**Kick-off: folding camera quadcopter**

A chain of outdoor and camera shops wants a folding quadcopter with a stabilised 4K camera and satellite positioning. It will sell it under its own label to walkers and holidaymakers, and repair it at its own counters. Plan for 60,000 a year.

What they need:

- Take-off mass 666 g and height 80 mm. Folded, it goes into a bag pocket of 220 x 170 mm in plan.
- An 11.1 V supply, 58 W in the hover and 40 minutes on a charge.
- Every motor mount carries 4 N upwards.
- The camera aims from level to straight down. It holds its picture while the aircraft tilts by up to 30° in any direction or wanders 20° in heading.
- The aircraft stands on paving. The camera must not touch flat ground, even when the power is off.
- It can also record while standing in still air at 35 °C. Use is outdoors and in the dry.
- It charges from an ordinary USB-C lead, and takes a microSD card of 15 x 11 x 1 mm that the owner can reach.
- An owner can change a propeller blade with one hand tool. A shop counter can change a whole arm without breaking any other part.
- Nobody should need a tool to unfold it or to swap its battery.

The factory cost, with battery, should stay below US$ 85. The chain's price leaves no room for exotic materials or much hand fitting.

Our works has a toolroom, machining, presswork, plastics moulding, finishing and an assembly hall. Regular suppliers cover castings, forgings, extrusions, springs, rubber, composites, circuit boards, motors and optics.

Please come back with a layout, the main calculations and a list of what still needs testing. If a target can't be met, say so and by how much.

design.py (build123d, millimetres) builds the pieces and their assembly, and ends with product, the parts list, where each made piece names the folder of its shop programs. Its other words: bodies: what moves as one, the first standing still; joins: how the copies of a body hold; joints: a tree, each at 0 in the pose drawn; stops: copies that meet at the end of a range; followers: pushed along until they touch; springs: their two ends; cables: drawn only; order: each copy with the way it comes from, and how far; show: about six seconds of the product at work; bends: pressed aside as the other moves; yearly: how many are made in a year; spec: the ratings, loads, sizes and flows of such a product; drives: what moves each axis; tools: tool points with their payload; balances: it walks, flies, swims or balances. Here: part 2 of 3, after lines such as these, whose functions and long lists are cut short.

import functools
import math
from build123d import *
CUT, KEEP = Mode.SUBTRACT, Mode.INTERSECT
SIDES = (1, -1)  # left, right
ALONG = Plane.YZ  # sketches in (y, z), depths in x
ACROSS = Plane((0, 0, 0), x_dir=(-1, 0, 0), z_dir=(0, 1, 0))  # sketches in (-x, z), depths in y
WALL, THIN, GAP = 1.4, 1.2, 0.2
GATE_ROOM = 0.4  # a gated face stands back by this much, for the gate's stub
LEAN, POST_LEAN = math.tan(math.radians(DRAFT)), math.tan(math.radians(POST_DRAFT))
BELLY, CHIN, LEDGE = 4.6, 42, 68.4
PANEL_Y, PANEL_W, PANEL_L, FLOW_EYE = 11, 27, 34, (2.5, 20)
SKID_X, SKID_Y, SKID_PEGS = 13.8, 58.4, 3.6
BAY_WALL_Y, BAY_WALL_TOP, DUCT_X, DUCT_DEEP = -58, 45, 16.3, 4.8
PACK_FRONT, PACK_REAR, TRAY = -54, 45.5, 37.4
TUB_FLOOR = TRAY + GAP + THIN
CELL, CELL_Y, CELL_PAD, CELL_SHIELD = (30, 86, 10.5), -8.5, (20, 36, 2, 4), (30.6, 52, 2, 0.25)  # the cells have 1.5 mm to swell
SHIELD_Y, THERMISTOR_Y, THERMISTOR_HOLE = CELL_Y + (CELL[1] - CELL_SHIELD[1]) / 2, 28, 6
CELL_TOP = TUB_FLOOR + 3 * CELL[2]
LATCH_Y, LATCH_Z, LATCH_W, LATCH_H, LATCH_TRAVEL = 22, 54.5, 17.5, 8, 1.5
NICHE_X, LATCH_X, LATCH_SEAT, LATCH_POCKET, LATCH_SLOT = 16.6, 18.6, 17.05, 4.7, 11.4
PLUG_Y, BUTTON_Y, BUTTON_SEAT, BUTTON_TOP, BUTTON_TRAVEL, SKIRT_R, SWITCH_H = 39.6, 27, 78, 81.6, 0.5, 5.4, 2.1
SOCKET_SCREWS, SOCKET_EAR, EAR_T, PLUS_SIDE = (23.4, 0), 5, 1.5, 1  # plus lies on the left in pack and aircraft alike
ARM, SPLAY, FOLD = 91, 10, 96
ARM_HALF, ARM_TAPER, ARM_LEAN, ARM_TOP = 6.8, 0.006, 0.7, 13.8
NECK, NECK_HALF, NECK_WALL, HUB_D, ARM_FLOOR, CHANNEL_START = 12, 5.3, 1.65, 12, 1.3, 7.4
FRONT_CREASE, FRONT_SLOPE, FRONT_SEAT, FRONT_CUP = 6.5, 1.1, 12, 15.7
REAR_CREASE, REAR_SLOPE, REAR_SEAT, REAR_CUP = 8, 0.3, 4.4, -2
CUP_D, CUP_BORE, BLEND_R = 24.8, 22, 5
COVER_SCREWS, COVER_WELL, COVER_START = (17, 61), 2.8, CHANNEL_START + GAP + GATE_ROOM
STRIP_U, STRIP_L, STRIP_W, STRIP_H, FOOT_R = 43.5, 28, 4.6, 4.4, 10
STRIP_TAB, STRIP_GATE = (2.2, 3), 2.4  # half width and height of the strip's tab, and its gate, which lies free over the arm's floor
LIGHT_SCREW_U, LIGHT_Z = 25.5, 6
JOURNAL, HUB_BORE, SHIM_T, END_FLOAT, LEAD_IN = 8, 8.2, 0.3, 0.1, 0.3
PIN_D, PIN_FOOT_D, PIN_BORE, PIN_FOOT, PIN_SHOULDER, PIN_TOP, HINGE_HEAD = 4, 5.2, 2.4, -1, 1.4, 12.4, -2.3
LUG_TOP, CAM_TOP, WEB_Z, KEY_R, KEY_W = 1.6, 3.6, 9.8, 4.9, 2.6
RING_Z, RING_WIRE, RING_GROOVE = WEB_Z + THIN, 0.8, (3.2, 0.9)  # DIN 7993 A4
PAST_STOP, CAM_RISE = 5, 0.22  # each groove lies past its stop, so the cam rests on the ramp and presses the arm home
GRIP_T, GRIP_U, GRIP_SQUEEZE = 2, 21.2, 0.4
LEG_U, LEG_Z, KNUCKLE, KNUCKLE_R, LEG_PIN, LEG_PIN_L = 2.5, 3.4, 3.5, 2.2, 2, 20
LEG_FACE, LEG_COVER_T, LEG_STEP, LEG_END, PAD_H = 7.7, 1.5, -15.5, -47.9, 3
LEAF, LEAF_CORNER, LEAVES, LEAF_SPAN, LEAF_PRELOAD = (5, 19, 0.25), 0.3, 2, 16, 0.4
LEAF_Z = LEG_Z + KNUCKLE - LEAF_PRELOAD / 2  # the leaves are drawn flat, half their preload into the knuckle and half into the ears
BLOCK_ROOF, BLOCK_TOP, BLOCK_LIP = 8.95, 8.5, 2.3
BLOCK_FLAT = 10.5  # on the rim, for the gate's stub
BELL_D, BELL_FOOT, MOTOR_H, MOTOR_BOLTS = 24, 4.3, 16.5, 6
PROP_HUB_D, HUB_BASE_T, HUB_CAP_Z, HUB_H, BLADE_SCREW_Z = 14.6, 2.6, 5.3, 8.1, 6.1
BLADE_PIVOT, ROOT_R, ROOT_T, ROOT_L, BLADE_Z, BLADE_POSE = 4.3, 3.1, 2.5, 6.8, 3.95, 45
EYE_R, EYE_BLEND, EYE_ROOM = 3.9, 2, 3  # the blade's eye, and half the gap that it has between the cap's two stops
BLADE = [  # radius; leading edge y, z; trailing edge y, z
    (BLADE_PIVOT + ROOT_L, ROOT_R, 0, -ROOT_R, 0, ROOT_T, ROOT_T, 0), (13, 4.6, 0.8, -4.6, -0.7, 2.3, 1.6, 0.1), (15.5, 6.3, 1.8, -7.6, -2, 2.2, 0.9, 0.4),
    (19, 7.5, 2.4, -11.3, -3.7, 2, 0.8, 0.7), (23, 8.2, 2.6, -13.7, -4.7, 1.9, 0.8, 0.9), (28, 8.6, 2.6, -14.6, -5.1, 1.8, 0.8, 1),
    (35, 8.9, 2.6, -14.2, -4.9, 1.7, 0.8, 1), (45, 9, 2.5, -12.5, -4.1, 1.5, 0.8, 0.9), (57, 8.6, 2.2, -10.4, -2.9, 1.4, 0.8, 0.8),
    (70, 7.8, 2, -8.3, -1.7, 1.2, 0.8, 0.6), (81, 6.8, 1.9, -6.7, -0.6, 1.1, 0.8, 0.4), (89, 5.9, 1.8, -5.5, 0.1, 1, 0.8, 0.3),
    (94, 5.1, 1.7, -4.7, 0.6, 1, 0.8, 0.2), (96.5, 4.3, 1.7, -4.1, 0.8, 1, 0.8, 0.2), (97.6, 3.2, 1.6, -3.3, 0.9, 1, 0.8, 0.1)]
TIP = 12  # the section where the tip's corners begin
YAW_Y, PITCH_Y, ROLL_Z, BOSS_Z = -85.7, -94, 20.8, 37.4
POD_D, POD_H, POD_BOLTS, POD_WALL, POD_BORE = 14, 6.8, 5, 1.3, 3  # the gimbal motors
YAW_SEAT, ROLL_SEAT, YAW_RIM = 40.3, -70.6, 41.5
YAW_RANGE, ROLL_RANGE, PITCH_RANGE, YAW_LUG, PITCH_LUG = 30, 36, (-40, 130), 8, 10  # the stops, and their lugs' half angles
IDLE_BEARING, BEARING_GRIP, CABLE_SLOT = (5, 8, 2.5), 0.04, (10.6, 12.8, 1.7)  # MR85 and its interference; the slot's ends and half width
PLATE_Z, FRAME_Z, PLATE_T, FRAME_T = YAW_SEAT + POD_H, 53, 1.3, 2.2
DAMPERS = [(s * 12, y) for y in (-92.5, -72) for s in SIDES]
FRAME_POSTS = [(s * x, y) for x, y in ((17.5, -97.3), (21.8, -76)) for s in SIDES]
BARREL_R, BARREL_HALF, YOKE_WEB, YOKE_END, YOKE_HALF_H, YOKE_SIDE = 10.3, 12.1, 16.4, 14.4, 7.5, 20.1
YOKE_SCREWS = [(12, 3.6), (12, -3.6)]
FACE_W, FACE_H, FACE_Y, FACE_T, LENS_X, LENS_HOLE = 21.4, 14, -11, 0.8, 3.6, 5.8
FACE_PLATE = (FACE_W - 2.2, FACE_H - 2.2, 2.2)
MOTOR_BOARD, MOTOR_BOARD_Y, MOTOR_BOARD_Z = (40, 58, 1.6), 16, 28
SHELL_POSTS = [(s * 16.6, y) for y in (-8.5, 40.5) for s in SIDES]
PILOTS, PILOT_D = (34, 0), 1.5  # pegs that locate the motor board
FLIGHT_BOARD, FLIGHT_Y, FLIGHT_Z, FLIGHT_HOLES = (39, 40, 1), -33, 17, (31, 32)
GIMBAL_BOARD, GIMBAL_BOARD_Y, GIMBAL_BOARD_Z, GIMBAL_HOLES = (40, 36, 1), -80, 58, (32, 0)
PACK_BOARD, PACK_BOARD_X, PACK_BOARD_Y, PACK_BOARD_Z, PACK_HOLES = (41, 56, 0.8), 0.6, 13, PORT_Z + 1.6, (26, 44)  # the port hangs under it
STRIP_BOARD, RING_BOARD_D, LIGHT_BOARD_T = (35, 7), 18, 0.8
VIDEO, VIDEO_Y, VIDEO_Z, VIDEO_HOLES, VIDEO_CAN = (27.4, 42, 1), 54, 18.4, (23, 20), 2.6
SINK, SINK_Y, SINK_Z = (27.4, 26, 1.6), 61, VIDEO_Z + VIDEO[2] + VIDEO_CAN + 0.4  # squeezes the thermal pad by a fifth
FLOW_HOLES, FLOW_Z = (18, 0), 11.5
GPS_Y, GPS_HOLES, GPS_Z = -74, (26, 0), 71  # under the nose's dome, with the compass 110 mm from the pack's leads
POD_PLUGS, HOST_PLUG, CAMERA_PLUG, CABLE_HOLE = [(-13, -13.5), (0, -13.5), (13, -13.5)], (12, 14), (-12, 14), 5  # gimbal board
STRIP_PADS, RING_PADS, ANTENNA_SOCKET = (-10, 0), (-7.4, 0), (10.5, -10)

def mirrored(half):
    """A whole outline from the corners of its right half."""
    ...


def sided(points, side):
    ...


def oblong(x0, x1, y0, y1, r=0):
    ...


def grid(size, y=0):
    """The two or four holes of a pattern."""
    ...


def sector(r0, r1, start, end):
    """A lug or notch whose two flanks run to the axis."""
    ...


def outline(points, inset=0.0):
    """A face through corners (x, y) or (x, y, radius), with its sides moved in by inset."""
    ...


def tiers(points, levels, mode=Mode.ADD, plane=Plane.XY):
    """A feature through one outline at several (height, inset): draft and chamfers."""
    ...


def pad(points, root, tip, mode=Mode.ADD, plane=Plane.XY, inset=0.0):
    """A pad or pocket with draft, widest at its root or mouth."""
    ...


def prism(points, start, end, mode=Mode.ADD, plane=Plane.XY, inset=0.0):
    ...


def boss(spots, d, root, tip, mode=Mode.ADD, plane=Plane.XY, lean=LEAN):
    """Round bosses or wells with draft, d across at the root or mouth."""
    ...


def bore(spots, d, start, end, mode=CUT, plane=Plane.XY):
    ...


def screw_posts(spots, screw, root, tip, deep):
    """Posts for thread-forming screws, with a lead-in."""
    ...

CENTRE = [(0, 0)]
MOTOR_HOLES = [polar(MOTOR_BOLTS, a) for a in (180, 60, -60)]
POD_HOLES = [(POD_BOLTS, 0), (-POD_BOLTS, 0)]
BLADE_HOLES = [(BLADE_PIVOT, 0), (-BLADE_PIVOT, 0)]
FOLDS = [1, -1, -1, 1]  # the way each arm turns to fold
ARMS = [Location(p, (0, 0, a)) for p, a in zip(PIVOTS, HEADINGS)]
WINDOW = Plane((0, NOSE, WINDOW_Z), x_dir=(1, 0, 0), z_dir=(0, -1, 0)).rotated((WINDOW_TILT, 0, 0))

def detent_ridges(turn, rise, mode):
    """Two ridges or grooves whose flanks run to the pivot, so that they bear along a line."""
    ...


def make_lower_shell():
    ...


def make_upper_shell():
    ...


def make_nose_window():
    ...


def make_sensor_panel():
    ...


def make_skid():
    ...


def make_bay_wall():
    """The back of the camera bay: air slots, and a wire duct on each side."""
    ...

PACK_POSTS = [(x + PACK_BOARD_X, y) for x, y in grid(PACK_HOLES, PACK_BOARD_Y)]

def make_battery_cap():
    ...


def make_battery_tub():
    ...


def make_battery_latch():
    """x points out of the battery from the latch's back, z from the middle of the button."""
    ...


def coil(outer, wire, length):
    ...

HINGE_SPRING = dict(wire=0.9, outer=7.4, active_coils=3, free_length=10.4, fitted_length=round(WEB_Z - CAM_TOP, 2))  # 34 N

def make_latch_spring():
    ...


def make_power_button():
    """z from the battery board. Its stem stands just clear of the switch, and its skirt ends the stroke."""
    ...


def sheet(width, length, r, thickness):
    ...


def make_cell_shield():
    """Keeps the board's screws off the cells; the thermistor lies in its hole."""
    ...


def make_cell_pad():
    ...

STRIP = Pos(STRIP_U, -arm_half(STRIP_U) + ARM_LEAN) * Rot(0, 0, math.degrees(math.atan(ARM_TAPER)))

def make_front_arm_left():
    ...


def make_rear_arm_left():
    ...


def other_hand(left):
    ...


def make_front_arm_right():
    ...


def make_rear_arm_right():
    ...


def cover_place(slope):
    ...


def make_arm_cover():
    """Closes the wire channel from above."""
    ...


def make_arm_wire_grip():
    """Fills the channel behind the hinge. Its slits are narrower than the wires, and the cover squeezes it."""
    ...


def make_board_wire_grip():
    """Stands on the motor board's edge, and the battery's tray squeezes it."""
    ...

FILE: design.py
def make_light_strip():
    lean = ARM_LEAN * STRIP_H / FRONT_CREASE
    with BuildPart() as strip:
        prism([(0, 0, 0.6), (STRIP_W, 0), (STRIP_W, THIN), (THIN, THIN), (THIN - 0.1, STRIP_H), (-lean, STRIP_H)], -STRIP_L / 2 - 1, STRIP_L / 2 + 1, plane=ALONG)
        pad(oblong(-STRIP_L / 2, STRIP_L / 2, -3, STRIP_W, 1.5), -0.1, STRIP_H, KEEP, inset=-0.05)
        prism(oblong(-STRIP_TAB[0], STRIP_TAB[0], STRIP_W - THIN, STRIP_W), THIN, STRIP_TAB[1])
    return strip.part


def make_light_ring():
    """z from the cup's rim. Its top is taped to the motor's seat, and the motor screws' heads lie free in it."""
    top = REAR_SEAT - WALL - REAR_CUP
    with BuildPart() as ring:
        with BuildSketch(Plane.XZ):
            Polygon((2.6, top), (CUP_BORE / 2 - 0.25, top), (CUP_BORE / 2 - 0.15, -0.1), (CUP_D / 2 - 0.5, -0.1), (CUP_D / 2 - 0.5, -1.3), (CUP_D / 2 - 0.9, -1.7),
                    (9.6, -1.7), (9.5, top - THIN), (2.6, top - THIN), align=None)
        revolve(axis=Axis.Z)
        bore(MOTOR_HOLES, 4.4, 0, top)
        prism(oblong(-9.3, -MOTOR_BOLTS, -1.5, 1.5), top - 2, top, CUT)
    return ring.part


def make_foot_cap():
    """z from the light ring's underside."""
    with BuildPart() as cap:
        with BuildSketch(Plane.XZ):
            Polygon((0, -1.5), (8.8, -1.5), (FOOT_R, -0.6), (FOOT_R, 0), (9.5, 0), (9.45, 1), (8.4, 1), (8.35, -0.3), (0, -0.3), align=None)
        revolve(axis=Axis.Z)
        loft([Pos(0, 0, -1.5) * outline(oblong(-8.3, 8.3, -2.2, 2.2, 0.8)), Pos(0, 0, -3.5) * outline(oblong(-7, 7, -1.8, 1.8, 0.8))], ruled=True)
        for s in SIDES:
            pad(sided(oblong(2.6, 6.2, -0.7, 0.7), s), -0.3, -2.3, CUT)
        screw_posts(CENTRE, 1.4, -0.3, 1, 3.7)
    return cap.part


def make_hinge_pin():
    """z from the arm's underside. Its foot and its snap ring keep cam and spring in the arm, which then stands only 0.5 high on the open shell."""
    hole, shank, foot, groove = PIN_BORE / 2, PIN_D / 2, PIN_FOOT_D / 2, RING_GROOVE[0] / 2
    with BuildPart() as pin:
        with BuildSketch(Plane.XZ):
            Polygon((hole, PIN_FOOT), (foot - LEAD_IN, PIN_FOOT), (foot, PIN_FOOT + LEAD_IN), (foot, PIN_SHOULDER), (shank, PIN_SHOULDER), (shank, RING_Z), (groove, RING_Z),
                    (groove, RING_Z + RING_GROOVE[1]), (shank, RING_Z + RING_GROOVE[1]), (shank, PIN_TOP - LEAD_IN), (shank - LEAD_IN, PIN_TOP), (hole, PIN_TOP), align=None)
        revolve(axis=Axis.Z)
    return pin.part


def make_detent_cam():
    """Two keys tie it to the arm, which its spring presses up against the shim. It holds 0.16 to 0.19 N m, against 0.05 from the motor."""
    face = LUG_TOP + CAM_RISE
    with BuildPart() as cam:
        prism(oblong(-5, 5, -5, 5), face, CAM_TOP)
        detent_ridges(0, CAM_RISE, Mode.ADD)
        bore(CENTRE, JOURNAL - 0.1, 0, CAM_TOP, KEEP)
        prism(oblong(-KEY_W / 2, KEY_W / 2, -KEY_R, KEY_R - GATE_ROOM), face, CAM_TOP)
        bore(CENTRE, PIN_D + 0.25, 0, CAM_TOP)
        bore(CENTRE, PIN_FOOT_D + 0.3, 0, face)
    return cam.part


def make_hinge_spring():
    return coil(HINGE_SPRING["outer"], HINGE_SPRING["wire"], HINGE_SPRING["fitted_length"])


# ---------------------------------------------------------------- Legs

BLOCK_SLOT, BLOCK_CHEEK = KNUCKLE + 0.25, 2.2


def block_slot():
    """Takes the leg's knuckle; the notch at its end takes the antenna's cable."""
    with BuildPart() as slot:
        tiers(oblong(-12, 7.6, -BLOCK_SLOT, BLOCK_SLOT), [(-BLOCK_LIP, -0.13), (BLOCK_ROOF, 0)])
        pad(oblong(7, 9.6, -0.95, 0.95), 0, BLOCK_ROOF)
    return slot.part


LEAF_WINDOW = oblong(LEG_U - LEAF[0] / 2 - 0.15, LEG_U + LEAF[0] / 2 + 0.15, LEAF_Z - 0.8, LEAF_Z + LEAVES * LEAF[2] - LEAF_PRELOAD / 2)
LIP_POCKET = [(-6.4, BLOCK_SLOT + BLOCK_CHEEK + 0.1), (-2.4, BLOCK_SLOT + BLOCK_CHEEK + 0.1), (-2.4, 9.1), (-6.4, 7.1)]


@functools.cache
def make_leg_block():
    """The left one. It fills the front cup from below, and the cup's wall traps its pin and leaves. On the motor's axis, z from the arm's underside."""
    slot, top, rim = BLOCK_SLOT, FRONT_SEAT - WALL, CUP_BORE - 0.25
    with BuildPart() as ears:  # hold the leaves' ends down
        for s in SIDES:
            pad(oblong(-1.4, 6.1, s * LEAF_SPAN / 2, s * 12), THIN, BLOCK_TOP)
        boss(CENTRE, rim - 0.1, THIN, BLOCK_TOP, KEEP)
        prism(LEAF_WINDOW, -12, 12, CUT, Plane.XZ)
    with BuildPart() as lip:  # behind the leg
        boss(CENTRE, rim, 0, 0.6 - BLOCK_LIP)
        boss(CENTRE, rim - 0.04, 0.6 - BLOCK_LIP, -BLOCK_LIP, lean=1)
        pad(oblong(-12, -1.2, 0, 12), 0, -BLOCK_LIP, KEEP)
    with BuildPart() as block:
        bore(CENTRE, rim, 0, THIN, Mode.ADD)
        prism(oblong(BLOCK_FLAT, 12, -12, 12), 0, THIN, CUT)
        pad(oblong(-9.2, 9, -slot - BLOCK_CHEEK, slot + BLOCK_CHEEK, 1.5), THIN, BLOCK_TOP)
        pad(oblong(LEAF_WINDOW[0][0] - 0.05, LEAF_WINDOW[1][0] + 0.05, -7, 7), BLOCK_TOP, LEAF_WINDOW[0][1] - 0.1, CUT)
        pad(oblong(-8.2, -3.9, -slot - 1.9, slot + 1.9), BLOCK_TOP, top)
        for s in SIDES:  # feet that pass the landing load to the motor's seat
            pad(oblong(5.4, 7.6, s * (slot + 0.1), s * (slot + 1.9)), BLOCK_TOP, top)
        add([ears.part, lip.part])
        pad(LIP_POCKET, THIN, THIN - BLOCK_LIP, CUT)
        add(block_slot(), mode=CUT)
        bore(MOTOR_HOLES[:1], 2.2, 0, top)
        bore([(-LEG_U, LEG_Z)], LEG_PIN + 0.05, -12, 12, plane=ACROSS)
    return block.part


def make_right_leg_block():
    return other_hand(make_leg_block())


LEG_PLAN = mirrored([(6.3, LEG_END), (7.3, LEG_STEP), (7.8, -LEG_Z - 0.1)])
LEG_ROOM = mirrored([(3.9, LEG_END + 1.8), (4.1, LEG_STEP - 1.6), (2.2, LEG_STEP - 1.6), (2.2, -LEG_Z - 1.5)])
FIN = [(KNUCKLE, KNUCKLE, KNUCKLE_R), (-KNUCKLE, KNUCKLE, KNUCKLE_R), (-KNUCKLE, -17), (KNUCKLE + 0.2, -31.5), (LEG_FACE, -31.5), (LEG_FACE, -LEG_Z - 0.1), (KNUCKLE, -LEG_Z - 0.1)]


def leg_room():
    with BuildPart() as hollow:
        prism([(-KNUCKLE + THIN, -LEG_Z - 1.6), (-KNUCKLE + THIN, -16.7), (KNUCKLE + 1.3, -30.9), (LEG_FACE, -30.9), (LEG_FACE, -LEG_Z - 1.4)], -5, 5, plane=Plane.XZ)
        pad(oblong(-2.3, 2.3, -40, 0), LEG_FACE, -KNUCKLE, KEEP, ALONG)
        pad(LEG_ROOM, LEG_FACE, KNUCKLE + THIN, plane=ALONG)
        pad(oblong(-0.8, 0.8, -LEG_Z - 2, -LEG_Z), LEG_FACE, LEG_FACE - 2.4, plane=ALONG)  # for the antenna's cable
        pad(oblong(-2.2, 2.2, LEG_END - 1, LEG_END + 2), LEG_FACE, KNUCKLE + THIN, plane=ALONG)  # for the pad's neck
    return hollow.part


def make_leg():
    with BuildPart() as fin:
        prism(FIN, -5, 5, plane=Plane.XZ)
        pad(oblong(-KNUCKLE - 0.05, KNUCKLE + 0.05, -40, 10), LEG_FACE, -KNUCKLE, KEEP, ALONG)
    with BuildPart() as leg:
        pad(LEG_PLAN, LEG_FACE, KNUCKLE, plane=ALONG)
        prism([(KNUCKLE, 0), (6.3, 0), (6.3, LEG_STEP + 2.2), (KNUCKLE, LEG_STEP)], -9, 9, CUT, Plane.XZ)
        for s in SIDES:
            prism(sided(oblong(4.4, 6.4, -11.5, -8.5), s), 6, 6.8, CUT, ALONG)  # the two small windows beside the fin
        add(fin.part)
        add(leg_room(), mode=CUT)
        bore(CENTRE, LEG_PIN + 0.2, -5, 5, plane=ACROSS)
    return leg.part


def make_leg_cover():
    plan = mirrored([(6.3, LEG_END), (6.5, LEG_END + 5.5), (5.1, LEG_END + 8.5), (5.4, LEG_STEP - 1), (7.3, LEG_STEP + 1), (7.8, -LEG_Z - 0.1)])
    with BuildPart() as cover:
        tiers(plan, [(LEG_FACE, 0), (LEG_FACE + 0.7, 0.02), (LEG_FACE + LEG_COVER_T, 0.6)], plane=ALONG)
        for s in SIDES:  # tongues that locate it for welding
            prism(sided(oblong(2.8, 3.8, -30, -20), s), LEG_FACE - 0.8, LEG_FACE, plane=ALONG)
    return cover.part


def make_foot_pad():
    with BuildPart() as foot:
        tiers(oblong(KNUCKLE, LEG_FACE + LEG_COVER_T - 0.3, -6.3, 6.3, 0.8), [(LEG_END, 0), (LEG_END - PAD_H + 0.5, 0.1), (LEG_END - PAD_H, 0.5)])
        prism(mirrored([(2.05, LEG_END), (2.05, LEG_END + 1.9), (3.4, LEG_END + 1.9), (3.4, LEG_END + 3.2)]), KNUCKLE + THIN + 0.05, LEG_FACE - 0.05, plane=ALONG)
    return foot.part


def make_leg_spring():
    """Two flat leaves span the block's ears, and the knuckle bows them: 15 N at rest, 42 N over a corner, 0.07 N m at the leg."""
    return sheet(LEAF[0], LEAF[1], LEAF_CORNER, LEAF[2])


# ---------------------------------------------------------------- Propellers

def make_hub_base():
    with BuildPart() as base:
        with BuildSketch():
            Circle(PROP_HUB_D / 2)
            Circle(1.05, mode=CUT)  # pilot on the motor's shaft
            with Locations(*BLADE_HOLES):
                Circle(1.1, mode=CUT)
        extrude(amount=HUB_BASE_T)
    return base.part


def make_hub_cap():
    """Its two shoulders stand on the base, so that the blades stay free."""
    with BuildPart() as cap:
        with BuildSketch(Plane.XZ):
            r = PROP_HUB_D / 2
            Polygon((0, HUB_BASE_T), (r, HUB_BASE_T), (r, HUB_CAP_Z), (r - 0.03, HUB_H - 0.3), (r - 0.3, HUB_H), (0, HUB_H), align=None)
        revolve(axis=Axis.Z)
        for s in SIDES:
            prism(sided(oblong(BLADE_PIVOT - ROOT_R - 0.25, 9, -9, 9), s), 0, HUB_CAP_Z, CUT)
        pad(oblong(-BLADE_PIVOT, BLADE_PIVOT, -EYE_ROOM, EYE_ROOM), HUB_BASE_T, HUB_CAP_Z, CUT)
        bore(BLADE_HOLES, 3.9, HUB_BASE_T, HUB_CAP_Z, Mode.ADD)
        bore(BLADE_HOLES, 2.15, 0, HUB_H)
        bore(BLADE_HOLES, 4.05, BLADE_SCREW_Z, HUB_H)
    return cap.part


def camber_line(row, hand, lift=0.0, edge=0.0):
    """Control points from the leading to the trailing edge of one blade section."""
    r, y0, z0, y1, z1, _, _, camber = row
    shares = ((0, 0, 0), (0.12, 1.7, 1.6), (0.55, 1, 1.1), (1, 0, 0))
    return [(r - BLADE_PIVOT, hand * (y0 + (y1 - y0) * t), z0 + (z1 - z0) * t + edge + lift * a + camber * b) for t, a, b in shares]


def blade(hand):
    """hand 1 turns anticlockwise seen from above; the origin is the pivot."""
    sections = []
    for row in BLADE:
        thick, edge = row[5:7]
        upper, lower = (camber_line(row, hand, s * (thick - edge) / 2, s * edge / 2) for s in SIDES)
        sections.append(Face(Wire([Edge.make_bezier(*upper), Edge.make_line(upper[-1], lower[-1]), Edge.make_bezier(*lower[::-1]), Edge.make_line(lower[0], upper[0])])))
    with BuildPart() as wing:
        loft(sections[:TIP + 1])
        loft(sections[TIP:], ruled=True)
        with BuildSketch(Plane.XY.offset(-ROOT_T / 2)) as root:
            Circle(EYE_R)
            Rectangle(ROOT_L, 2 * ROOT_R, align=(Align.MIN, Align.CENTER))
            fillet(root.vertices().filter_by_position(Axis.X, 0, ROOT_R), EYE_BLEND)
            Circle(2.05, mode=CUT)
        extrude(amount=ROOT_T)
    return wing.part


def make_blade_ccw():
    return blade(1)


def make_blade_cw():
    return blade(-1)


# ---------------------------------------------------------------- Gimbal

def make_gimbal_frame():
    """Carries the dampers below and the gimbal board above."""
    with BuildPart() as frame:
        with BuildSketch(Plane.XY.offset(FRAME_Z)):
            add(outline(mirrored([(20.4, -100, 2.5), (24.5, -80, 5), (24.5, -73.2, 2.7), (20, -73.2, 2), (16, -67, 3)])))
            with Locations((0, YAW_Y + 3)):
                RectangleRounded(15, 20, 3, mode=CUT)
            with Locations(*DAMPERS):
                Circle(1.7, mode=CUT)
            with Locations(*FRAME_POSTS):
                Circle(1.1, mode=CUT)
        extrude(amount=FRAME_T)
        bore(DAMPERS, 5.4, FRAME_Z + PLATE_T, FRAME_Z + FRAME_T)
        screw_posts(grid(GIMBAL_HOLES, GIMBAL_BOARD_Y - 3), 1.7, FRAME_Z + FRAME_T, GIMBAL_BOARD_Z, 5)
    return frame.part


YAW_AXIS = Plane((0, YAW_Y, 0))

def make_gimbal_plate():
    with BuildPart() as plate:
        with BuildSketch(Plane.XY.offset(PLATE_Z)):
            add(outline(mirrored([(15.6, -96.1, 3.6), (15.6, -68.4, 3.6)])))
            with Locations(*DAMPERS):
                Circle(1.7, mode=CUT)
            with Locations((0, YAW_Y)):
                Circle(1.8, mode=CUT)
                with Locations(*POD_HOLES):
                    Circle(0.9, mode=CUT)
        extrude(amount=PLATE_T)
        pad(sector(7.6, 9.4, 90 - YAW_LUG, 90 + YAW_LUG), PLATE_Z, PLATE_Z - 2.7, plane=YAW_AXIS)  # the yaw stop
    return plate.part


COLUMN_HALF, COLUMN_FRONT, COLUMN_REAR = 8.5, ROLL_SEAT - POD_H + 0.6, ROLL_SEAT + POD_WALL


def yaw_cable_way():
    with BuildPart() as groove:
        pad(oblong(-1.6, 1.6, YAW_Y - 1.6, COLUMN_REAR + 1), PLATE_Z, BOSS_Z + 1.1)
    return groove.part


def make_yaw_arm():
    """The round boss under the nose, and the column that carries the roll motor."""
    half, front, rear = COLUMN_HALF, COLUMN_FRONT, COLUMN_REAR
    axis, holes = [(0, YAW_Y)], [(x, YAW_Y + y) for x, y in POD_HOLES]
    with BuildPart() as column:
        prism([(-half, YAW_RIM), (-half + 0.3, ROLL_Z - half + 0.2, half - 0.4), (half - 0.3, ROLL_Z - half + 0.2, half - 0.4), (half, YAW_RIM)], front - 1, rear + 1, plane=ACROSS)
        prism([(front - 0.2, YAW_RIM), (front + 0.12, 10), (rear - 0.12, 10), (rear + 0.2, YAW_RIM)], -10, 10, KEEP, ALONG)
    with BuildPart() as arm:
        add(column.part)
        prism([(-half, YAW_RIM), (-half + 0.05, BOSS_Z), (half - 0.05, BOSS_Z), (half, YAW_RIM)], YAW_Y, front + 0.5, plane=ACROSS)
        boss(axis, 17.5, YAW_RIM, BOSS_Z + 0.8)
        with Locations((0, YAW_Y, BOSS_Z + 0.4)):
            Cone(7.9, 8.7, 0.8)
        boss(axis, 17.5, YAW_RIM, PLATE_Z - 0.9)
        boss(axis, POD_D + 0.9, PLATE_Z, YAW_SEAT, CUT)
        pad(oblong(-half + THIN, half - THIN, front + 1.1, rear - THIN), YAW_RIM, ROLL_Z + 8.7, CUT)
        add(yaw_cable_way(), mode=CUT)
        pad(sector(6, 13, 90 - YAW_RANGE - YAW_LUG, 90 + YAW_RANGE + YAW_LUG), PLATE_Z, PLATE_Z - 3.1, CUT, YAW_AXIS)  # its ends meet the plate's lug
        bore(axis, 4, BOSS_Z, BOSS_Z + 0.2)
        bore(holes, 1.8, BOSS_Z, YAW_SEAT)
        bore(holes, 3.4, BOSS_Z, YAW_SEAT - POD_WALL)
        boss([(0, ROLL_Z)], POD_D + 0.6, front - 0.2, ROLL_SEAT, CUT, ACROSS)
        bore([(x, ROLL_Z) for x, _ in POD_HOLES], 1.8, ROLL_SEAT, rear + 1, plane=ACROSS)
        bore([(0, ROLL_Z)], POD_BORE + 0.6, ROLL_SEAT, rear + 1, plane=ACROSS)
    return arm.part


BRIDGE_FRONT, BRIDGE_BACK = 10.5, ROLL_SEAT - POD_H - PITCH_Y


def bridge_body(wall=0.0):
    with BuildPart() as body:
        sizes = [(BRIDGE_FRONT, YOKE_WEB - wall, 0), (YOKE_END - 0.3 - wall, YOKE_WEB - wall - 0.04, 0.05), (BRIDGE_BACK - wall, 8.5 - wall / 4, 0.3)]
        loft([ACROSS.offset(y) * outline(oblong(-x, x, -YOKE_HALF_H + wall + lean, YOKE_HALF_H - wall - lean)) for y, x, lean in sizes], ruled=True)
    return body.part


def bridge_notches():
    """The cables' way at each side, and the recess below, through which the camera's face swings."""
    _, end, half = CABLE_SLOT
    with BuildPart() as notches:
        for s in SIDES:
            prism(sided(oblong(14, 17, -half, half), s), BRIDGE_FRONT, end, plane=ACROSS)
        prism(oblong(-FACE_W / 2 - 0.4, FACE_W / 2 + 0.4, -YOKE_HALF_H - 1, -5.5), BRIDGE_FRONT, 11.9, plane=ACROSS)
    return notches.part


def make_yoke_bridge():
    """Origin where the roll and pitch axes cross."""
    with BuildPart() as bridge:
        add(bridge_body())
        add(bridge_body(POD_WALL), mode=CUT)
        for s in SIDES:
            for y, z in YOKE_SCREWS:
                pad(sided(oblong(11.8, YOKE_WEB - 0.9, z - 1.6, z + 1.6), s), YOKE_END - 0.1, BRIDGE_FRONT, plane=ACROSS)
            bore(YOKE_SCREWS, 1.1, s * 11, s * 17, plane=ALONG)
        add(bridge_notches(), mode=CUT)
        bore(POD_HOLES, 1.8, YOKE_END, BRIDGE_BACK, plane=ACROSS)
        bore(CENTRE, POD_BORE + 0.4, YOKE_END, BRIDGE_BACK, plane=ACROSS)
    return bridge.part


def keyhole(r, half):
    with BuildSketch(mode=Mode.PRIVATE) as shape:
        Circle(r)
        Rectangle(YOKE_END - YOKE_HALF_H + half, 2 * half, align=(Align.MIN, Align.CENTER))
        fillet(shape.vertices().filter_by_position(Axis.X, 1, r - 1), 6)
    return shape.sketch


def yoke_side():
    """What both yoke arms share, drawn as the left one."""
    front, rear, half = CABLE_SLOT
    with BuildPart() as arm:
        extrude(ALONG.offset(YOKE_WEB) * keyhole(BARREL_R - 0.5, YOKE_HALF_H), THIN)
        with BuildSketch(Plane.XY):
            rim = YOKE_WEB + THIN
            Polygon((BARREL_HALF + 0.3, BARREL_R - 0.05), (YOKE_WEB, BARREL_R), (rim, BARREL_R), (rim, 8), (YOKE_WEB, 8), (YOKE_WEB, BARREL_R - 1.3), (BARREL_HALF + 0.3, BARREL_R - THIN), align=None)
        revolve(axis=Axis.X)
        bore(YOKE_SCREWS, 1.6, YOKE_WEB, YOKE_SIDE, plane=ALONG)
        prism(oblong(front, rear, -half, half, 0.5), YOKE_WEB, YOKE_SIDE, CUT, ALONG)
        bore([(-5, 5), (-5, -5)], 1.3, YOKE_WEB, YOKE_SIDE, plane=ALONG)
    return arm.part


def make_yoke_arm():
    """The left one. The pitch motor floats on its screws until the idle bearing has centred the camera."""
    with BuildPart() as arm:
        add(yoke_side())
        bore(CENTRE, 4.65, YOKE_WEB, YOKE_SIDE, plane=ALONG)
        bore([(0, z) for z, _ in POD_HOLES], 2, YOKE_WEB, YOKE_SIDE, plane=ALONG)
    return arm.part


PITCH_STOP = (PITCH_RANGE[1] - PITCH_RANGE[0]) / 2 + PITCH_LUG


def make_idle_yoke_arm():
    """The right one, turned over, with the idle bearing's seat and the two pitch stops."""
    _, outer, wide = IDLE_BEARING
    mouth = YOKE_WEB - wide - LEAD_IN
    with BuildPart() as arm:
        add(yoke_side())
        boss(CENTRE, outer + 2 * THIN + 0.1, YOKE_WEB, mouth, plane=ALONG)
        for s in SIDES:
            pad(sector(4.7, 9.5, s * PITCH_STOP, s * (PITCH_STOP + 12)), YOKE_WEB, mouth + 0.1, plane=ALONG)
        bore(CENTRE, outer - BEARING_GRIP, mouth, YOKE_WEB, plane=ALONG)
        boss(CENTRE, outer + 2 * LEAD_IN + 0.2, mouth - 0.1, mouth + LEAD_IN + 0.1, CUT, ALONG, lean=1)
        bore(CENTRE, outer - 1, YOKE_WEB, YOKE_SIDE, plane=ALONG)
    return arm.part


def make_yoke_cover():
    rim = YOKE_WEB + THIN
    with BuildPart() as cover:
        extrude(ALONG.offset(rim) * keyhole(BARREL_R - 0.9, YOKE_HALF_H), YOKE_SIDE - rim)
        chamfer(cover.faces().sort_by(Axis.X)[-1].edges(), 0.5)
        extrude(ALONG.offset(rim) * keyhole(BARREL_R - 2, YOKE_HALF_H - 1.05), YOKE_SIDE - rim - 1.1, mode=CUT)
        bore([(-5, 5), (-5, -5)], 1.2, rim - 1, YOKE_SIDE - 0.5, Mode.ADD, ALONG)
    return cover.part


BARREL_OPEN = -BARREL_HALF + THIN
PITCH_SEAT = YOKE_WEB - POD_H
SENSOR_Y, SENSOR_T = 3.1, 0.8


def lens_opening():
    with BuildPart() as opening:
        pad(oblong(-8.25, 8.25, -4.7, 4.7, 1.5), FACE_Y, -6, plane=ACROSS)
    return opening.part


def make_camera_barrel():
    inside = PITCH_SEAT - POD_WALL
    with BuildPart() as room:
        boss(CENTRE, 2 * (BARREL_R - THIN), BARREL_OPEN, inside, plane=ALONG)
        for y in (SENSOR_Y - 0.8, SENSOR_Y + 1.6):  # rails for the sensor board
            for s in SIDES:
                pad(oblong(y - 0.75, y + 0.75, s * 6.3, s * 11), inside, BARREL_OPEN, CUT, ALONG)
    with BuildPart() as barrel:
        boss(CENTRE, 2 * BARREL_R, BARREL_OPEN, BARREL_HALF, plane=ALONG)
        tiers(oblong(-FACE_W / 2, FACE_W / 2, -FACE_H / 2, FACE_H / 2, 3.2), [(-5, 0), (FACE_Y + 0.3, 0.1), (FACE_Y, 0.3)], plane=ACROSS)
        add(room.part, mode=CUT)
        boss(CENTRE, POD_D + 0.8, BARREL_HALF, PITCH_SEAT, CUT, ALONG)
        prism(oblong(-FACE_W / 2, FACE_W / 2, -FACE_H / 2, FACE_H / 2, 3.2), FACE_Y, FACE_Y + FACE_T, CUT, ACROSS, 1)
        add(lens_opening(), mode=CUT)
        bore([(0, z) for z, _ in POD_HOLES], 1.8, inside, PITCH_SEAT, plane=ALONG)
    return barrel.part


def make_camera_cap():
    """Its hollow stub runs in the idle bearing."""
    stub, seat, spigot = (IDLE_BEARING[0] + BEARING_GRIP / 2) / 2, IDLE_BEARING[2] - YOKE_WEB, BARREL_R - THIN - 0.1
    lug = -sum(PITCH_RANGE) / 2
    with BuildPart() as cap:
        with BuildSketch():
            Polygon((-YOKE_WEB, 1.6), (-YOKE_WEB, stub - LEAD_IN), (LEAD_IN - YOKE_WEB, stub), (seat, stub), (seat, 2.9), (-BARREL_HALF, 2.95), (-BARREL_HALF, BARREL_R), (BARREL_OPEN, BARREL_R),
                    (BARREL_OPEN, spigot), (BARREL_OPEN + 1.2, spigot - 0.1), (BARREL_OPEN + 1.2, spigot - 1.1), (BARREL_OPEN, spigot - 1.1), (BARREL_OPEN, 1.7), align=None)
        revolve(axis=Axis.X)
        prism(oblong(SENSOR_Y - 1.8, 10, -10, 10), BARREL_OPEN, BARREL_OPEN + 2, CUT, ALONG)  # clears the rails
        for y in (SENSOR_Y - 0.6, SENSOR_Y + SENSOR_T + 0.6):  # a fork for the sensor board's free end
            prism(oblong(y - 0.5, y + 0.5, -5.5, 5.5), BARREL_OPEN, BARREL_OPEN + 1.3, plane=ALONG)
        pad(sector(6.2, 8.4, lug - PITCH_LUG, lug + PITCH_LUG), -BARREL_HALF, 0.6 - YOKE_WEB, plane=ALONG)  # the pitch stop
    return cap.part


def make_face_plate():
    with BuildPart() as plate:
        with BuildSketch():
            RectangleRounded(*FACE_PLATE)
        extrude(amount=FACE_T)
        bore([(LENS_X, 0)], LENS_HOLE, 0, FACE_T)
    return plate.part


# ---------------------------------------------------------------- Boards and the heat sink

def bare_board(size, holes, d, r=2):
    with BuildPart() as board:
        with BuildSketch():
            RectangleRounded(size[0], size[1], r)
            with Locations(*holes):
                Circle(d / 2, mode=CUT)
        extrude(amount=size[2])
    return board.part


MOTOR_BOARD_HOLES = [(x, y - MOTOR_BOARD_Y) for x, y in SHELL_POSTS]
GIMBAL_BOARD_HOLES = grid(GIMBAL_HOLES, -3)
STRIP_BOARD_U = LIGHT_SCREW_U - 2.7 + STRIP_BOARD[0] / 2
STRIP_BOARD_HOLES = [(LIGHT_SCREW_U - STRIP_BOARD_U, 0)]


def make_motor_board():
    with BuildPart() as board:
        add(bare_board(MOTOR_BOARD, MOTOR_BOARD_HOLES, 2.2))
        bore(grid(PILOTS), PILOT_D + 0.1, 0, MOTOR_BOARD[2])
    return board.part


def make_flight_board():
    return bare_board(FLIGHT_BOARD, grid(FLIGHT_HOLES), 3.5)


def make_gimbal_board():
    with BuildPart() as board:
        add(bare_board(GIMBAL_BOARD, GIMBAL_BOARD_HOLES, 1.9))
        bore([(0, YAW_Y - GIMBAL_BOARD_Y)], CABLE_HOLE, 0, GIMBAL_BOARD[2])
    return board.part


def make_battery_board():
    return bare_board(PACK_BOARD, grid(PACK_HOLES), 1.9)


def make_front_light_board():
    return bare_board((*STRIP_BOARD, LIGHT_BOARD_T), STRIP_BOARD_HOLES, 1.9, 1)


def make_rear_light_board():
    with BuildPart() as board:
        with BuildSketch():
            Circle(RING_BOARD_D / 2)
            Circle(0.95, mode=CUT)
        extrude(amount=LIGHT_BOARD_T)
    return board.part


FIN_ROOT, FIN_H, FIN_PITCH, FINS = 2.3, 34, 5.2, 4


def make_heat_sink():
    """Stands in the tail's draught. With the module it has 95 cm2, so that 3 W in still air raise it by about 40 K."""
    with BuildPart() as sink:
        pad(oblong(-SINK[0] / 2, SINK[0] / 2, -SINK[1] / 2, SINK[1] / 2, 2), 0, SINK[2])
        for x in [(k - (FINS - 1) / 2) * FIN_PITCH for k in range(FINS)]:
            tiers(oblong(x - FIN_ROOT / 2, x + FIN_ROOT / 2, 0.7 - SINK[1] / 2, SINK[1] / 2 - 0.7, 1), [(SINK[2], 0), (SINK[2] + FIN_H, FIN_H * POST_LEAN)])
        fillet(sink.faces().filter_by(Plane.XY).group_by(Axis.Z)[1].sort_by(SortBy.AREA)[-1].inner_wires().edges(), 0.5)
        bore(grid(VIDEO_HOLES), 2.2, 0, SINK[2])
    return sink.part


# ---------------------------------------------------------------- Bought units

BEARING_D, BEARING_W, SHAFT_D, BEARING_Z, TUBE_TOP = 5, 2.3, 2, (1.2, 9.4), 11.7


def make_motor_base():
    with BuildPart() as base:
        with BuildSketch():
            Circle(10)
            with PolarLocations(12.2, 3):
                Circle(5.6, mode=CUT)
            with Locations((-10, 0)):
                Rectangle(4, 4, mode=CUT)  # the leads come out here
            with Locations(*MOTOR_HOLES):
                Circle(1, mode=CUT)
        extrude(amount=3.4)
        bore(CENTRE, 7, 3.4, TUBE_TOP, Mode.ADD)
        bore(CENTRE, 3.6, 0, TUBE_TOP)
        bore(CENTRE, BEARING_D, 0, BEARING_Z[0] + BEARING_W)
        bore(CENTRE, BEARING_D, BEARING_Z[1], TUBE_TOP)
    return base.part


def make_motor_bearing():
    return coil(BEARING_D, (BEARING_D - SHAFT_D) / 2, BEARING_W)


def make_motor_stator():
    """Twelve wound teeth on a stack of 19 x 6."""
    with BuildPart() as stator:
        with BuildSketch(Plane.XY.offset(5)):
            Circle(9.5)
            Circle(8.8, mode=CUT)
            with PolarLocations(9.2, 12, 15):
                Rectangle(2, 0.9, mode=CUT)
            Circle(4.7)
            with PolarLocations(6.7, 12):
                Rectangle(4.6, 1.4)
        extrude(amount=6)
        with Locations((0, 0, 8)), PolarLocations(6.8, 12):
            Box(3.4, 2.5, 7.8)
        bore(CENTRE, 7, 0, 12)
    return stator.part


def make_motor_bell():
    """Bell, fourteen magnets, and the shaft with its clip."""
    with BuildPart() as bell:
        with BuildSketch(Plane.XZ):
            Polygon((0, 0.3), (1, 0.3), (1, 0.6), (1.8, 0.6), (1.8, 1), (1, 1), (1, 12.2), (6.4, 12.2), (7.4, 14.6), (11, 14.6), (11, BELL_FOOT), (BELL_D / 2, BELL_FOOT),
                    (BELL_D / 2, MOTOR_H - 1.1), (BELL_D / 2 - 0.6, MOTOR_H - 0.9), (BELL_D / 2 - 1.2, MOTOR_H), (1, MOTOR_H), (1, MOTOR_H + 2.2), (0, MOTOR_H + 2.2), align=None)
        revolve(axis=Axis.Z)
        with Locations((0, 0, 8)), PolarLocations(10.4, 14):
            Box(1.3, 3.6, 6.5)
        with BuildSketch(Plane.XY.offset(13)):
            with PolarLocations(9, 6, 30):
                SlotOverall(6, 2.4, rotation=90)
        extrude(amount=4, mode=CUT)
        bore(BLADE_HOLES, 2, 12, MOTOR_H)
        bore([(0, MOTOR_H - 2.7)], 1.4, -BELL_D / 2, -BELL_D / 2 + 0.6, plane=ACROSS)  # balancing hole
    return bell.part


def make_gimbal_motor_stator():
    with BuildPart() as stator:
        bore(CENTRE, POD_D, 0, 1.9, Mode.ADD)
        bore(CENTRE, 6.4, 1.9, 4.6, Mode.ADD)
        with Locations((0, 0, 3.4)), PolarLocations(4.2, 9):
            Box(2.4, 1.6, 2.2)
        bore(CENTRE, POD_BORE + 1.1, 0, POD_H)
        bore(POD_HOLES, 1.6, 0, 1.9)
    return stator.part


def make_gimbal_motor_rotor():
    with BuildPart() as rotor:
        with BuildSketch(Plane.XZ):
            hole = POD_BORE / 2
            Polygon((hole, 0.2), (hole + 0.5, 0.2), (hole + 0.5, 4.8), (5.7, 4.8), (5.7, 2.1), (POD_D / 2, 2.1), (POD_D / 2, POD_H), (hole + 0.5, POD_H), (hole, POD_H - 0.5), align=None)
        revolve(axis=Axis.Z)
        bore(POD_HOLES, 1.6, 4.8, POD_H)
    return rotor.part


def make_damper():
    """z from the gimbal plate's underside."""
    free = FRAME_Z - PLATE_Z
    with BuildPart() as damper:
        with BuildSketch(Plane.XZ):
            Polygon((0.8, -1), (1.9, -1), (2.4, 0), (1.7, 0), (1.7, PLATE_T), (2.6, PLATE_T), (3.2, 2.6), (3.2, free - 1.3), (2.6, free), (1.7, free), (1.7, free + PLATE_T),
                    (2.4, free + PLATE_T), (1.9, free + PLATE_T + 1), (0.8, free + PLATE_T + 1), align=None)
        revolve(axis=Axis.Z)
    return damper.part


def make_grommet():
    """z from the board's underside."""
    with BuildPart() as grommet:
        with BuildSketch(Plane.XZ):
            Polygon((1.05, -1.5), (2.5, -1.5), (2.5, 0), (1.75, 0), (1.75, 1), (2.5, 1), (2.5, 2.5), (1.05, 2.5), align=None)
        revolve(axis=Axis.Z)
    return grommet.part


def make_image_sensor():
    """In the barrel's coordinates: board, sensor and lens holder."""
    with BuildPart() as sensor:
        prism(oblong(POD_WALL - PITCH_SEAT, -BARREL_OPEN - 0.1, -7.9, 7.9), SENSOR_Y, SENSOR_Y + SENSOR_T, plane=ACROSS)
        bore([(-LENS_X, 0)], 8.4, SENSOR_Y, -5, Mode.ADD, ACROSS)
        bore([(-LENS_X, 0)], 7, SENSOR_Y - 1, -5, plane=ACROSS)
    return sensor.part


def make_lens():
    """M7 x 0.35 board lens; z from the face plate's back."""
    with BuildPart() as lens:
        with BuildSketch(Plane.XZ):
            Polygon((0, 0.3), (1, 0.2), (1.8, -0.2), (2.2, 0.5), (2.7, 0.5), (2.7, -0.4), (3.9, -0.4), (3.9, -3), (3.5, -3), (3.5, -10.5), (0, -10.5), align=None)
        revolve(axis=Axis.Z)
    return lens.part


def make_video_module():
    """z from the board's underside: shield can, spacers and plugs above, the card's holder below at the rear edge."""
    width, length, top = VIDEO
    sink = SINK_Y - VIDEO_Y
    with BuildPart() as module:
        prism(oblong(-width / 2, width / 2, -length / 2, length / 2, 1.5), 0, top)
        bore(grid(VIDEO_HOLES, sink), 4, top, SINK_Z - VIDEO_Z, Mode.ADD)
        prism(oblong(-9, 9, sink - 12.5, sink + 12.5, 0.5), top, top + VIDEO_CAN)
        prism(oblong(-6.2, 6.2, length / 2 - 14, length / 2), -1.9, 0)
        prism(oblong(-5.6, 5.6, length / 2 - 13.4, length / 2), -1.65, -0.55, CUT)  # microSD, 11 x 15 x 1; it stands out by 1.6
        prism(oblong(-6, 6, -20, -16), top, 3.6)
        prism(oblong(-8, 8, -17, 2, 0.5), -1.8, 0)
        bore([(s * ANTENNA_SOCKET[0], ANTENNA_SOCKET[1]) for s in SIDES], 2, top, 2.3, Mode.ADD)
        bore(grid(VIDEO_HOLES, sink), 2.2, 0, SINK_Z - VIDEO_Z)
    return module.part


def make_thermal_pad():
    return sheet(17, 24, 1, 0.5)


def make_flow_module():
    with BuildPart() as module:
        prism(oblong(-11.5, 11.5, -6.5, 6.5, 1), 0, 1)
        bore([(FLOW_EYE[0], 0)], 6.6, 0, BELLY + 0.4 - FLOW_Z, Mode.ADD)
        prism(oblong(-3.5, 3.5, -6, -2.5), 1, 3.6)
        bore(grid(FLOW_HOLES), 1.9, 0, 1)
    return module.part


def make_satellite_module():
    """z from the board's top: ceramic patch above, receiver and compass below."""
    with BuildPart() as module:
        prism(oblong(-17, 17, -11, 11, 2), -1, 0)
        prism(oblong(-9, 9, -9, 9, 1.5), 0, 4)
        prism(oblong(-8, 8, -9, 4), -3.2, -1)
        prism(oblong(-4, 4, 6, 10), -4, -1)
        bore(grid(GPS_HOLES), 2.2, -1, 0)
    return module.part


def make_antenna():
    with BuildPart() as strip:
        prism(oblong(-3, 3, -43.5, -18.5), KNUCKLE + THIN + 0.15, KNUCKLE + THIN + 0.6, plane=ALONG)
    return strip.part


def make_cell():
    with BuildPart() as cell:
        Box(*CELL, align=(Align.CENTER, Align.CENTER, Align.MIN))
        fillet(cell.edges().filter_by(Axis.Y), 1.5)
    return cell.part


BLADES_X = (-5, -2.5, 0, 2.5, 5)


def make_battery_plug():
    """z from the motor board's top."""
    top = TRAY - MOTOR_BOARD_Z - MOTOR_BOARD[2]
    with BuildPart() as plug:
        prism(oblong(-8.5, 8.5, -3, 3, 0.5), 0, top - 0.4)
        for x in BLADES_X:
            tiers(oblong(x - 0.3, x + 0.3, -1.5, 1.5), [(top - 0.4, 0), (top + 5.7, 0), (top + 6.5, 0.2)])
    return plug.part


def make_battery_socket():
    """z from the tub's floor. Its nose stands in the floor, and the screws in its ears take the plug's push."""
    reach = SOCKET_SCREWS[0] / 2 + 2.3
    with BuildPart() as socket:
        prism(oblong(-8.5, 8.5, -3, 3, 0.5), 0, 8)
        tiers(oblong(-6.9, 6.9, -2.1, 2.1, 0.5), [(0, 0), (-0.8, 0), (-1, 0.1)])
        prism(oblong(-reach, reach, -2.3, 2.3, 1.5), SOCKET_EAR, SOCKET_EAR + EAR_T)
        bore(grid(SOCKET_SCREWS), 1.9, SOCKET_EAR, SOCKET_EAR + EAR_T)
        for x in BLADES_X:
            prism(oblong(x - 0.32, x + 0.32, -1.7, 1.7), -1, 6, CUT)
            prism([(x - 0.9, -1), (x + 0.9, -1), (x + 0.32, 0), (x - 0.32, 0)], -1.7, 1.7, CUT, Plane.XZ)
    return socket.part


def make_thermistor():
    return sheet(3, 4, 0.8, 0.9)


def make_hinge_shim():
    return coil(HUB_D, (HUB_D - HUB_BORE) / 2, SHIM_T)


def make_snap_ring():
    with BuildPart() as ring:
        with BuildSketch(Plane.XZ):
            with Locations(((RING_GROOVE[0] + RING_WIRE) / 2, RING_GROOVE[1] / 2)):
                Circle(RING_WIRE / 2)
        revolve(axis=Axis.Z, revolution_arc=330)
    return ring.part


def make_idle_bearing_inner():
    return coil(IDLE_BEARING[0] + 1, 0.5, IDLE_BEARING[2])


def make_idle_bearing_outer():
    """With its balls and shields."""
    return coil(IDLE_BEARING[1], (IDLE_BEARING[1] - IDLE_BEARING[0]) / 2 - 0.52, IDLE_BEARING[2])


def make_leg_pin():
    with BuildPart() as pin:
        bore(CENTRE, LEG_PIN, 0, LEG_PIN_L, Mode.ADD)
        chamfer(pin.edges().filter_by(GeomType.CIRCLE), 0.25)
    return pin.part


def screw(d, length, head, high, point):
    with BuildPart() as body:
        with BuildSketch(Plane.XZ):
            Polygon((0, -length), (point[0], -length), (d / 2, point[1] - length), (d / 2, 0), (head / 2, 0), (head / 2, 0.55 * high), (0.34 * head, high), (0, high), align=None)
        revolve(axis=Axis.Z)
        for size in ((0.5 * head, 0.12 * head), (0.12 * head, 0.5 * head)):
            with Locations((0, 0, high)):
                Box(*size, high, mode=CUT)
    return body.part


def tapping(d, length):
    return screw(d, length, 1.9 * d, 0.83 * d, (0.1 * d, 0.8 * d))


def pan(d, length):
    return screw(d, length, 2 * d, 0.8 * d, (0.38 * d, 0.12 * d))


def cap_screw(d, length):
    with BuildPart() as body:
        bore(CENTRE, d, -length, 0, Mode.ADD)
        bore(CENTRE, 1.9 * d, 0, d, Mode.ADD)
        with BuildSketch(Plane.XY.offset(d)):
            RegularPolygon(0.375 * d, 6, major_radius=False)
        extrude(amount=-0.55 * d, mode=CUT)
    return body.part


# ---------------------------------------------------------------- Where the copies stand

DOWN = Rot(180, 0, 0)
MOTORS = [arm * Pos(ARM, 0, seat) for arm, seat in zip(ARMS, [FRONT_SEAT] * 2 + [REAR_SEAT] * 2)]
SPINS = [-1, 1, 1, -1]  # 1: anticlockwise from above
PROP_ANGLES = [-way * BLADE_POSE for way in SPINS]
BELLS = [Location(motor.position, (0, 0, a)) for motor, a in zip(MOTORS, PROP_ANGLES)]
HUBS = [bell * Pos(0, 0, MOTOR_H) for bell in BELLS]
BLADES = [[hub * Rot(0, 0, a) * Pos(BLADE_PIVOT, 0, BLADE_Z) for a in (0, 180)] for hub in HUBS]
COVERS = [arm * cover_place(slope) for arm, slope in zip(ARMS, [FRONT_SLOPE] * 2 + [REAR_SLOPE] * 2)]
ARM_GRIPS = [arm * Location(Plane((GRIP_U - way * GRIP_T / 2, 0, 0), x_dir=(0, way, 0), z_dir=(way, 0, 0))) for arm, way in zip(ARMS, FOLDS)]
BOARD_GRIPS = [Location(Plane((0, MOTOR_BOARD_Y + end * (MOTOR_BOARD[1] - GRIP_T) / 2 + s * GRIP_T / 2, MOTOR_BOARD_Z + MOTOR_BOARD[2]), x_dir=(s, 0, 0), z_dir=(0, -s, 0)))
               for end in (-1, 1) for s in SIDES]
BLOCKS = [arm * Pos(ARM, 0, 0) for arm in ARMS[:2]]
LEGS = [block * Pos(LEG_U, 0, LEG_Z) for block in BLOCKS]
STRIPS = [ARMS[0] * STRIP, ARMS[1] * Pos(STRIP.position.X, -STRIP.position.Y) * Rot(0, 0, 180 - STRIP.orientation.Z)]
RINGS = [arm * Pos(ARM, 0, REAR_CUP) for arm in ARMS[2:]]
FEET = [ring * Pos(0, 0, -1.7) for ring in RINGS]
LATCHES = [Pos(s * LATCH_X, LATCH_Y, LATCH_Z) * Rot(0, 0, 90 - 90 * s) for s in SIDES]
CAMERA = Pos(0, PITCH_Y, ROLL_Z)
YOKES = [CAMERA, CAMERA * Rot(0, 180, 0)]
PODS = [Pos(0, YAW_Y, PLATE_Z) * DOWN, Pos(0, ROLL_SEAT, ROLL_Z) * Rot(90, 0, 0), CAMERA * Pos(YOKE_WEB, 0, 0) * Rot(0, -90, 0)]
IDLE_END = CAMERA * Pos(-YOKE_WEB, 0, 0) * Rot(0, 90, 0)
FACE = CAMERA * Pos(0, FACE_Y + FACE_T, 0) * Rot(90, 0, 0)


def on(spots, z):
    return [Pos(x, y, z) for x, y in spots]


if __name__ == "__main__":
    front_left, front_right, rear_left, rear_right = make_front_arm_left(), make_front_arm_right(), make_rear_arm_left(), make_rear_arm_right()
    skid, cover, strip, strip_board, ring, ring_board, foot = make_skid(), make_arm_cover(), make_light_strip(), make_front_light_board(), make_light_ring(), make_rear_light_board(), make_foot_cap()
    pin, cam, spring, shim, snap_ring = make_hinge_pin(), make_detent_cam(), make_hinge_spring(), make_hinge_shim(), make_snap_ring()
    leg, leg_cover, foot_pad, leaf, leg_pin, antenna = make_leg(), make_leg_cover(), make_foot_pad(), make_leg_spring(), make_leg_pin(), make_antenna()
    base, stator, bearing, bell = make_motor_base(), make_motor_stator(), make_motor_bearing(), make_motor_bell()
    hub_base, hub_cap, blade_cw, blade_ccw = make_hub_base(), make_hub_cap(), make_blade_cw(), make_blade_ccw()
    pod_stator, pod_rotor, damper, grommet, yoke_cover = make_gimbal_motor_stator(), make_gimbal_motor_rotor(), make_damper(), make_grommet(), make_yoke_cover()
    cell, latch, latch_spring, arm_grip, board_grip = make_cell(), make_battery_latch(), make_latch_spring(), make_arm_wire_grip(), make_board_wire_grip()
    t22x19, t2x6, t2x8, t2x9, t14x4, t17x5, t14x5 = tapping(2.2, 19), tapping(2, 6), tapping(2, 8), tapping(2, 9), tapping(1.4, 4), tapping(1.7, 5), tapping(1.4, 5)
    t2x10, m2x4, m2x6, m16x3, m2x10 = tapping(2, 10), pan(2, 4), pan(2, 6), pan(1.6, 3), cap_screw(2, 10)
    assembly = Compound(children=[
        Location() * make_lower_shell(),  # Lower shell-1
        Location() * make_upper_shell(),  # Upper shell-1
        WINDOW.location * make_nose_window(),  # Nose window-1
        Pos(0, PANEL_Y, BELLY) * make_sensor_panel(),  # Sensor panel-1
        *[Pos(s * SKID_X, SKID_Y, BELLY) * skid for s in SIDES],  # Skid
        Pos(0, BAY_WALL_Y, 0) * make_bay_wall(),  # Bay wall-1
        *[p * t2x8 for p in on(SHELL_POSTS, MOTOR_BOARD_Z + MOTOR_BOARD[2] + WALL)],  # Shell screw
        Pos(0, MOTOR_BOARD_Y, MOTOR_BOARD_Z) * make_motor_board(),  # Motor board-1
        Pos(0, PLUG_Y, MOTOR_BOARD_Z + MOTOR_BOARD[2]) * make_battery_plug(),  # Battery plug-1
        *[p * board_grip for p in BOARD_GRIPS],  # Board wire grip
        Pos(0, FLIGHT_Y, FLIGHT_Z) * make_flight_board(),  # Flight board-1
        *[p * grommet for p in on(grid(FLIGHT_HOLES, FLIGHT_Y), FLIGHT_Z)],  # Grommet
        *[p * t2x9 for p in on(grid(FLIGHT_HOLES, FLIGHT_Y), FLIGHT_Z + 2.5)],  # Flight board screw
        Pos(0, SINK_Y, SINK_Z) * make_heat_sink(),  # Heat sink-1

        Pos(0, SINK_Y, VIDEO_Z + VIDEO[2] + VIDEO_CAN) * make_thermal_pad(),  # Thermal pad-1
        Pos(0, VIDEO_Y, VIDEO_Z) * make_video_module(),  # Video module-1
        *[p * t2x10 for p in on(grid(VIDEO_HOLES, SINK_Y), SINK_Z + SINK[2])],  # Video screw
        Pos(0, FLOW_EYE[1], FLOW_Z) * make_flow_module(),  # Flow module-1
        *[p * t17x5 for p in on(grid(FLOW_HOLES, FLOW_EYE[1]), FLOW_Z + 1)],  # Flow module screw
        Pos(0, GPS_Y, GPS_Z) * make_satellite_module(),  # Satellite module-1
        *[p * DOWN * t2x6 for p in on(grid(GPS_HOLES, GPS_Y), GPS_Z - 1)],  # Satellite screw
        Location() * make_battery_cap(),  # Battery cap-1
        Location() * make_battery_tub(),  # Battery tub-1
        *[Pos(0, CELL_Y, TUB_FLOOR + k * CELL[2]) * cell for k in range(3)],  # Cell
        Pos(0, SHIELD_Y, CELL_TOP) * make_cell_shield(),  # Cell shield-1
        Pos(0, THERMISTOR_Y, CELL_TOP) * make_thermistor(),  # Cell thermistor-1
        Pos(0, PACK_BOARD_Y, CELL_TOP + CELL_SHIELD[3]) * make_cell_pad(),  # Cell pad-1
        Pos(0, PLUG_Y, TUB_FLOOR) * make_battery_socket(),  # Battery socket-1
        *[p * t17x5 for p in on(grid(SOCKET_SCREWS, PLUG_Y), TUB_FLOOR + SOCKET_EAR + EAR_T)],  # Socket screw
        Pos(PACK_BOARD_X, PACK_BOARD_Y, PACK_BOARD_Z) * make_battery_board(),  # Battery board-1
        *[p * DOWN * t17x5 for p in on(PACK_POSTS, PACK_BOARD_Z)],  # Battery board screw
        Pos(0, BUTTON_Y, PACK_BOARD_Z + PACK_BOARD[2]) * make_power_button(),  # Power button-1
        *[p * latch for p in LATCHES],  # Battery latch
        *[p * Pos(LATCH_SEAT - LATCH_X, 0, 0) * Rot(0, 90, 0) * latch_spring for p in LATCHES],  # Latch spring
        ARMS[0] * front_left,  # Front left arm-1
        ARMS[1] * front_right,  # Front right arm-1
        ARMS[2] * rear_left,  # Rear left arm-1
        ARMS[3] * rear_right,  # Rear right arm-1
        *[p * arm_grip for p in ARM_GRIPS],  # Arm wire grip
        *[p * cover for p in COVERS],  # Arm cover
        *[p * Pos(u, 0, THIN - COVER_WELL) * t17x5 for p in COVERS for u in COVER_SCREWS],  # Cover screw
        *[p * Pos(0, 0, ARM_TOP) * shim for p in ARMS],  # Hinge shim
        *[p * cam for p in ARMS],  # Detent cam
        *[p * Pos(0, 0, CAM_TOP) * spring for p in ARMS],  # Hinge spring
        *[p * pin for p in ARMS],  # Hinge pin
        *[p * Pos(0, 0, RING_Z) * snap_ring for p in ARMS],  # Snap ring
        *[p * Pos(0, 0, HINGE_HEAD) * DOWN * t22x19 for p in ARMS],  # Hinge screw
        *[p * strip for p in STRIPS],  # Light strip
        *[p * Pos(STRIP_BOARD_U, 0, LIGHT_Z + LIGHT_BOARD_T) * DOWN * strip_board for p in ARMS[:2]],  # Front light board
        *[p * Pos(LIGHT_SCREW_U, 0, LIGHT_Z + LIGHT_BOARD_T) * t17x5 for p in ARMS[:2]],  # Front light screw
        *[p * ring for p in RINGS],  # Light ring
        *[p * foot for p in FEET],  # Foot cap
        *[p * Pos(0, 0, 1) * ring_board for p in FEET],  # Rear light board
        *[p * Pos(0, 0, 1 + LIGHT_BOARD_T) * t14x4 for p in FEET],  # Rear light screw
        BLOCKS[0] * make_leg_block(),  # Leg block-1
        BLOCKS[1] * make_right_leg_block(),  # Right leg block-1
        *[p * Pos(LEG_U, 0, LEAF_Z + k * LEAF[2]) * leaf for p in BLOCKS for k in range(LEAVES)],  # Leg spring
        *[p * Pos(-MOTOR_BOLTS, 0, BLOCK_ROOF) * DOWN * m2x6 for p in BLOCKS],  # Leg block screw
        *[p * Pos(0, LEG_PIN_L / 2, 0) * Rot(90, 0, 0) * leg_pin for p in LEGS],  # Leg pin
        *[p * leg for p in LEGS],  # Leg
        *[p * leg_cover for p in LEGS],  # Leg cover
        *[p * foot_pad for p in LEGS],  # Foot pad
        *[p * antenna for p in LEGS],  # Antenna
        *[p * base for p in MOTORS],  # Motor base
        *[p * stator for p in MOTORS],  # Motor stator
        *[p * Pos(0, 0, z) * bearing for p in MOTORS for z in BEARING_Z],  # Motor bearing
        *[p * bell for p in BELLS],  # Motor bell
        *[p * q * DOWN * m2x4 for p in MOTORS[:2] for q in on(MOTOR_HOLES[1:], -WALL)],  # Front motor screw
        *[p * q * DOWN * m2x4 for p in MOTORS[2:] for q in on(MOTOR_HOLES, -WALL)],  # Rear motor screw
        *[p * hub_base for p in HUBS],  # Hub base
        *[p * hub_cap for p in HUBS],  # Hub cap
        *[p * q * m2x10 for p in HUBS for q in on(BLADE_HOLES, BLADE_SCREW_Z)],  # Blade screw
        *[p * blade_cw for pair, way in zip(BLADES, SPINS) if way < 0 for p in pair],  # Clockwise blade
        *[p * blade_ccw for pair, way in zip(BLADES, SPINS) if way > 0 for p in pair],  # Anticlockwise blade
        Location() * make_gimbal_frame(),  # Gimbal frame-1
        *[p * t2x8 for p in on(FRAME_POSTS, FRAME_Z + FRAME_T)],  # Frame screw
        Pos(0, GIMBAL_BOARD_Y, GIMBAL_BOARD_Z) * make_gimbal_board(),  # Gimbal board-1
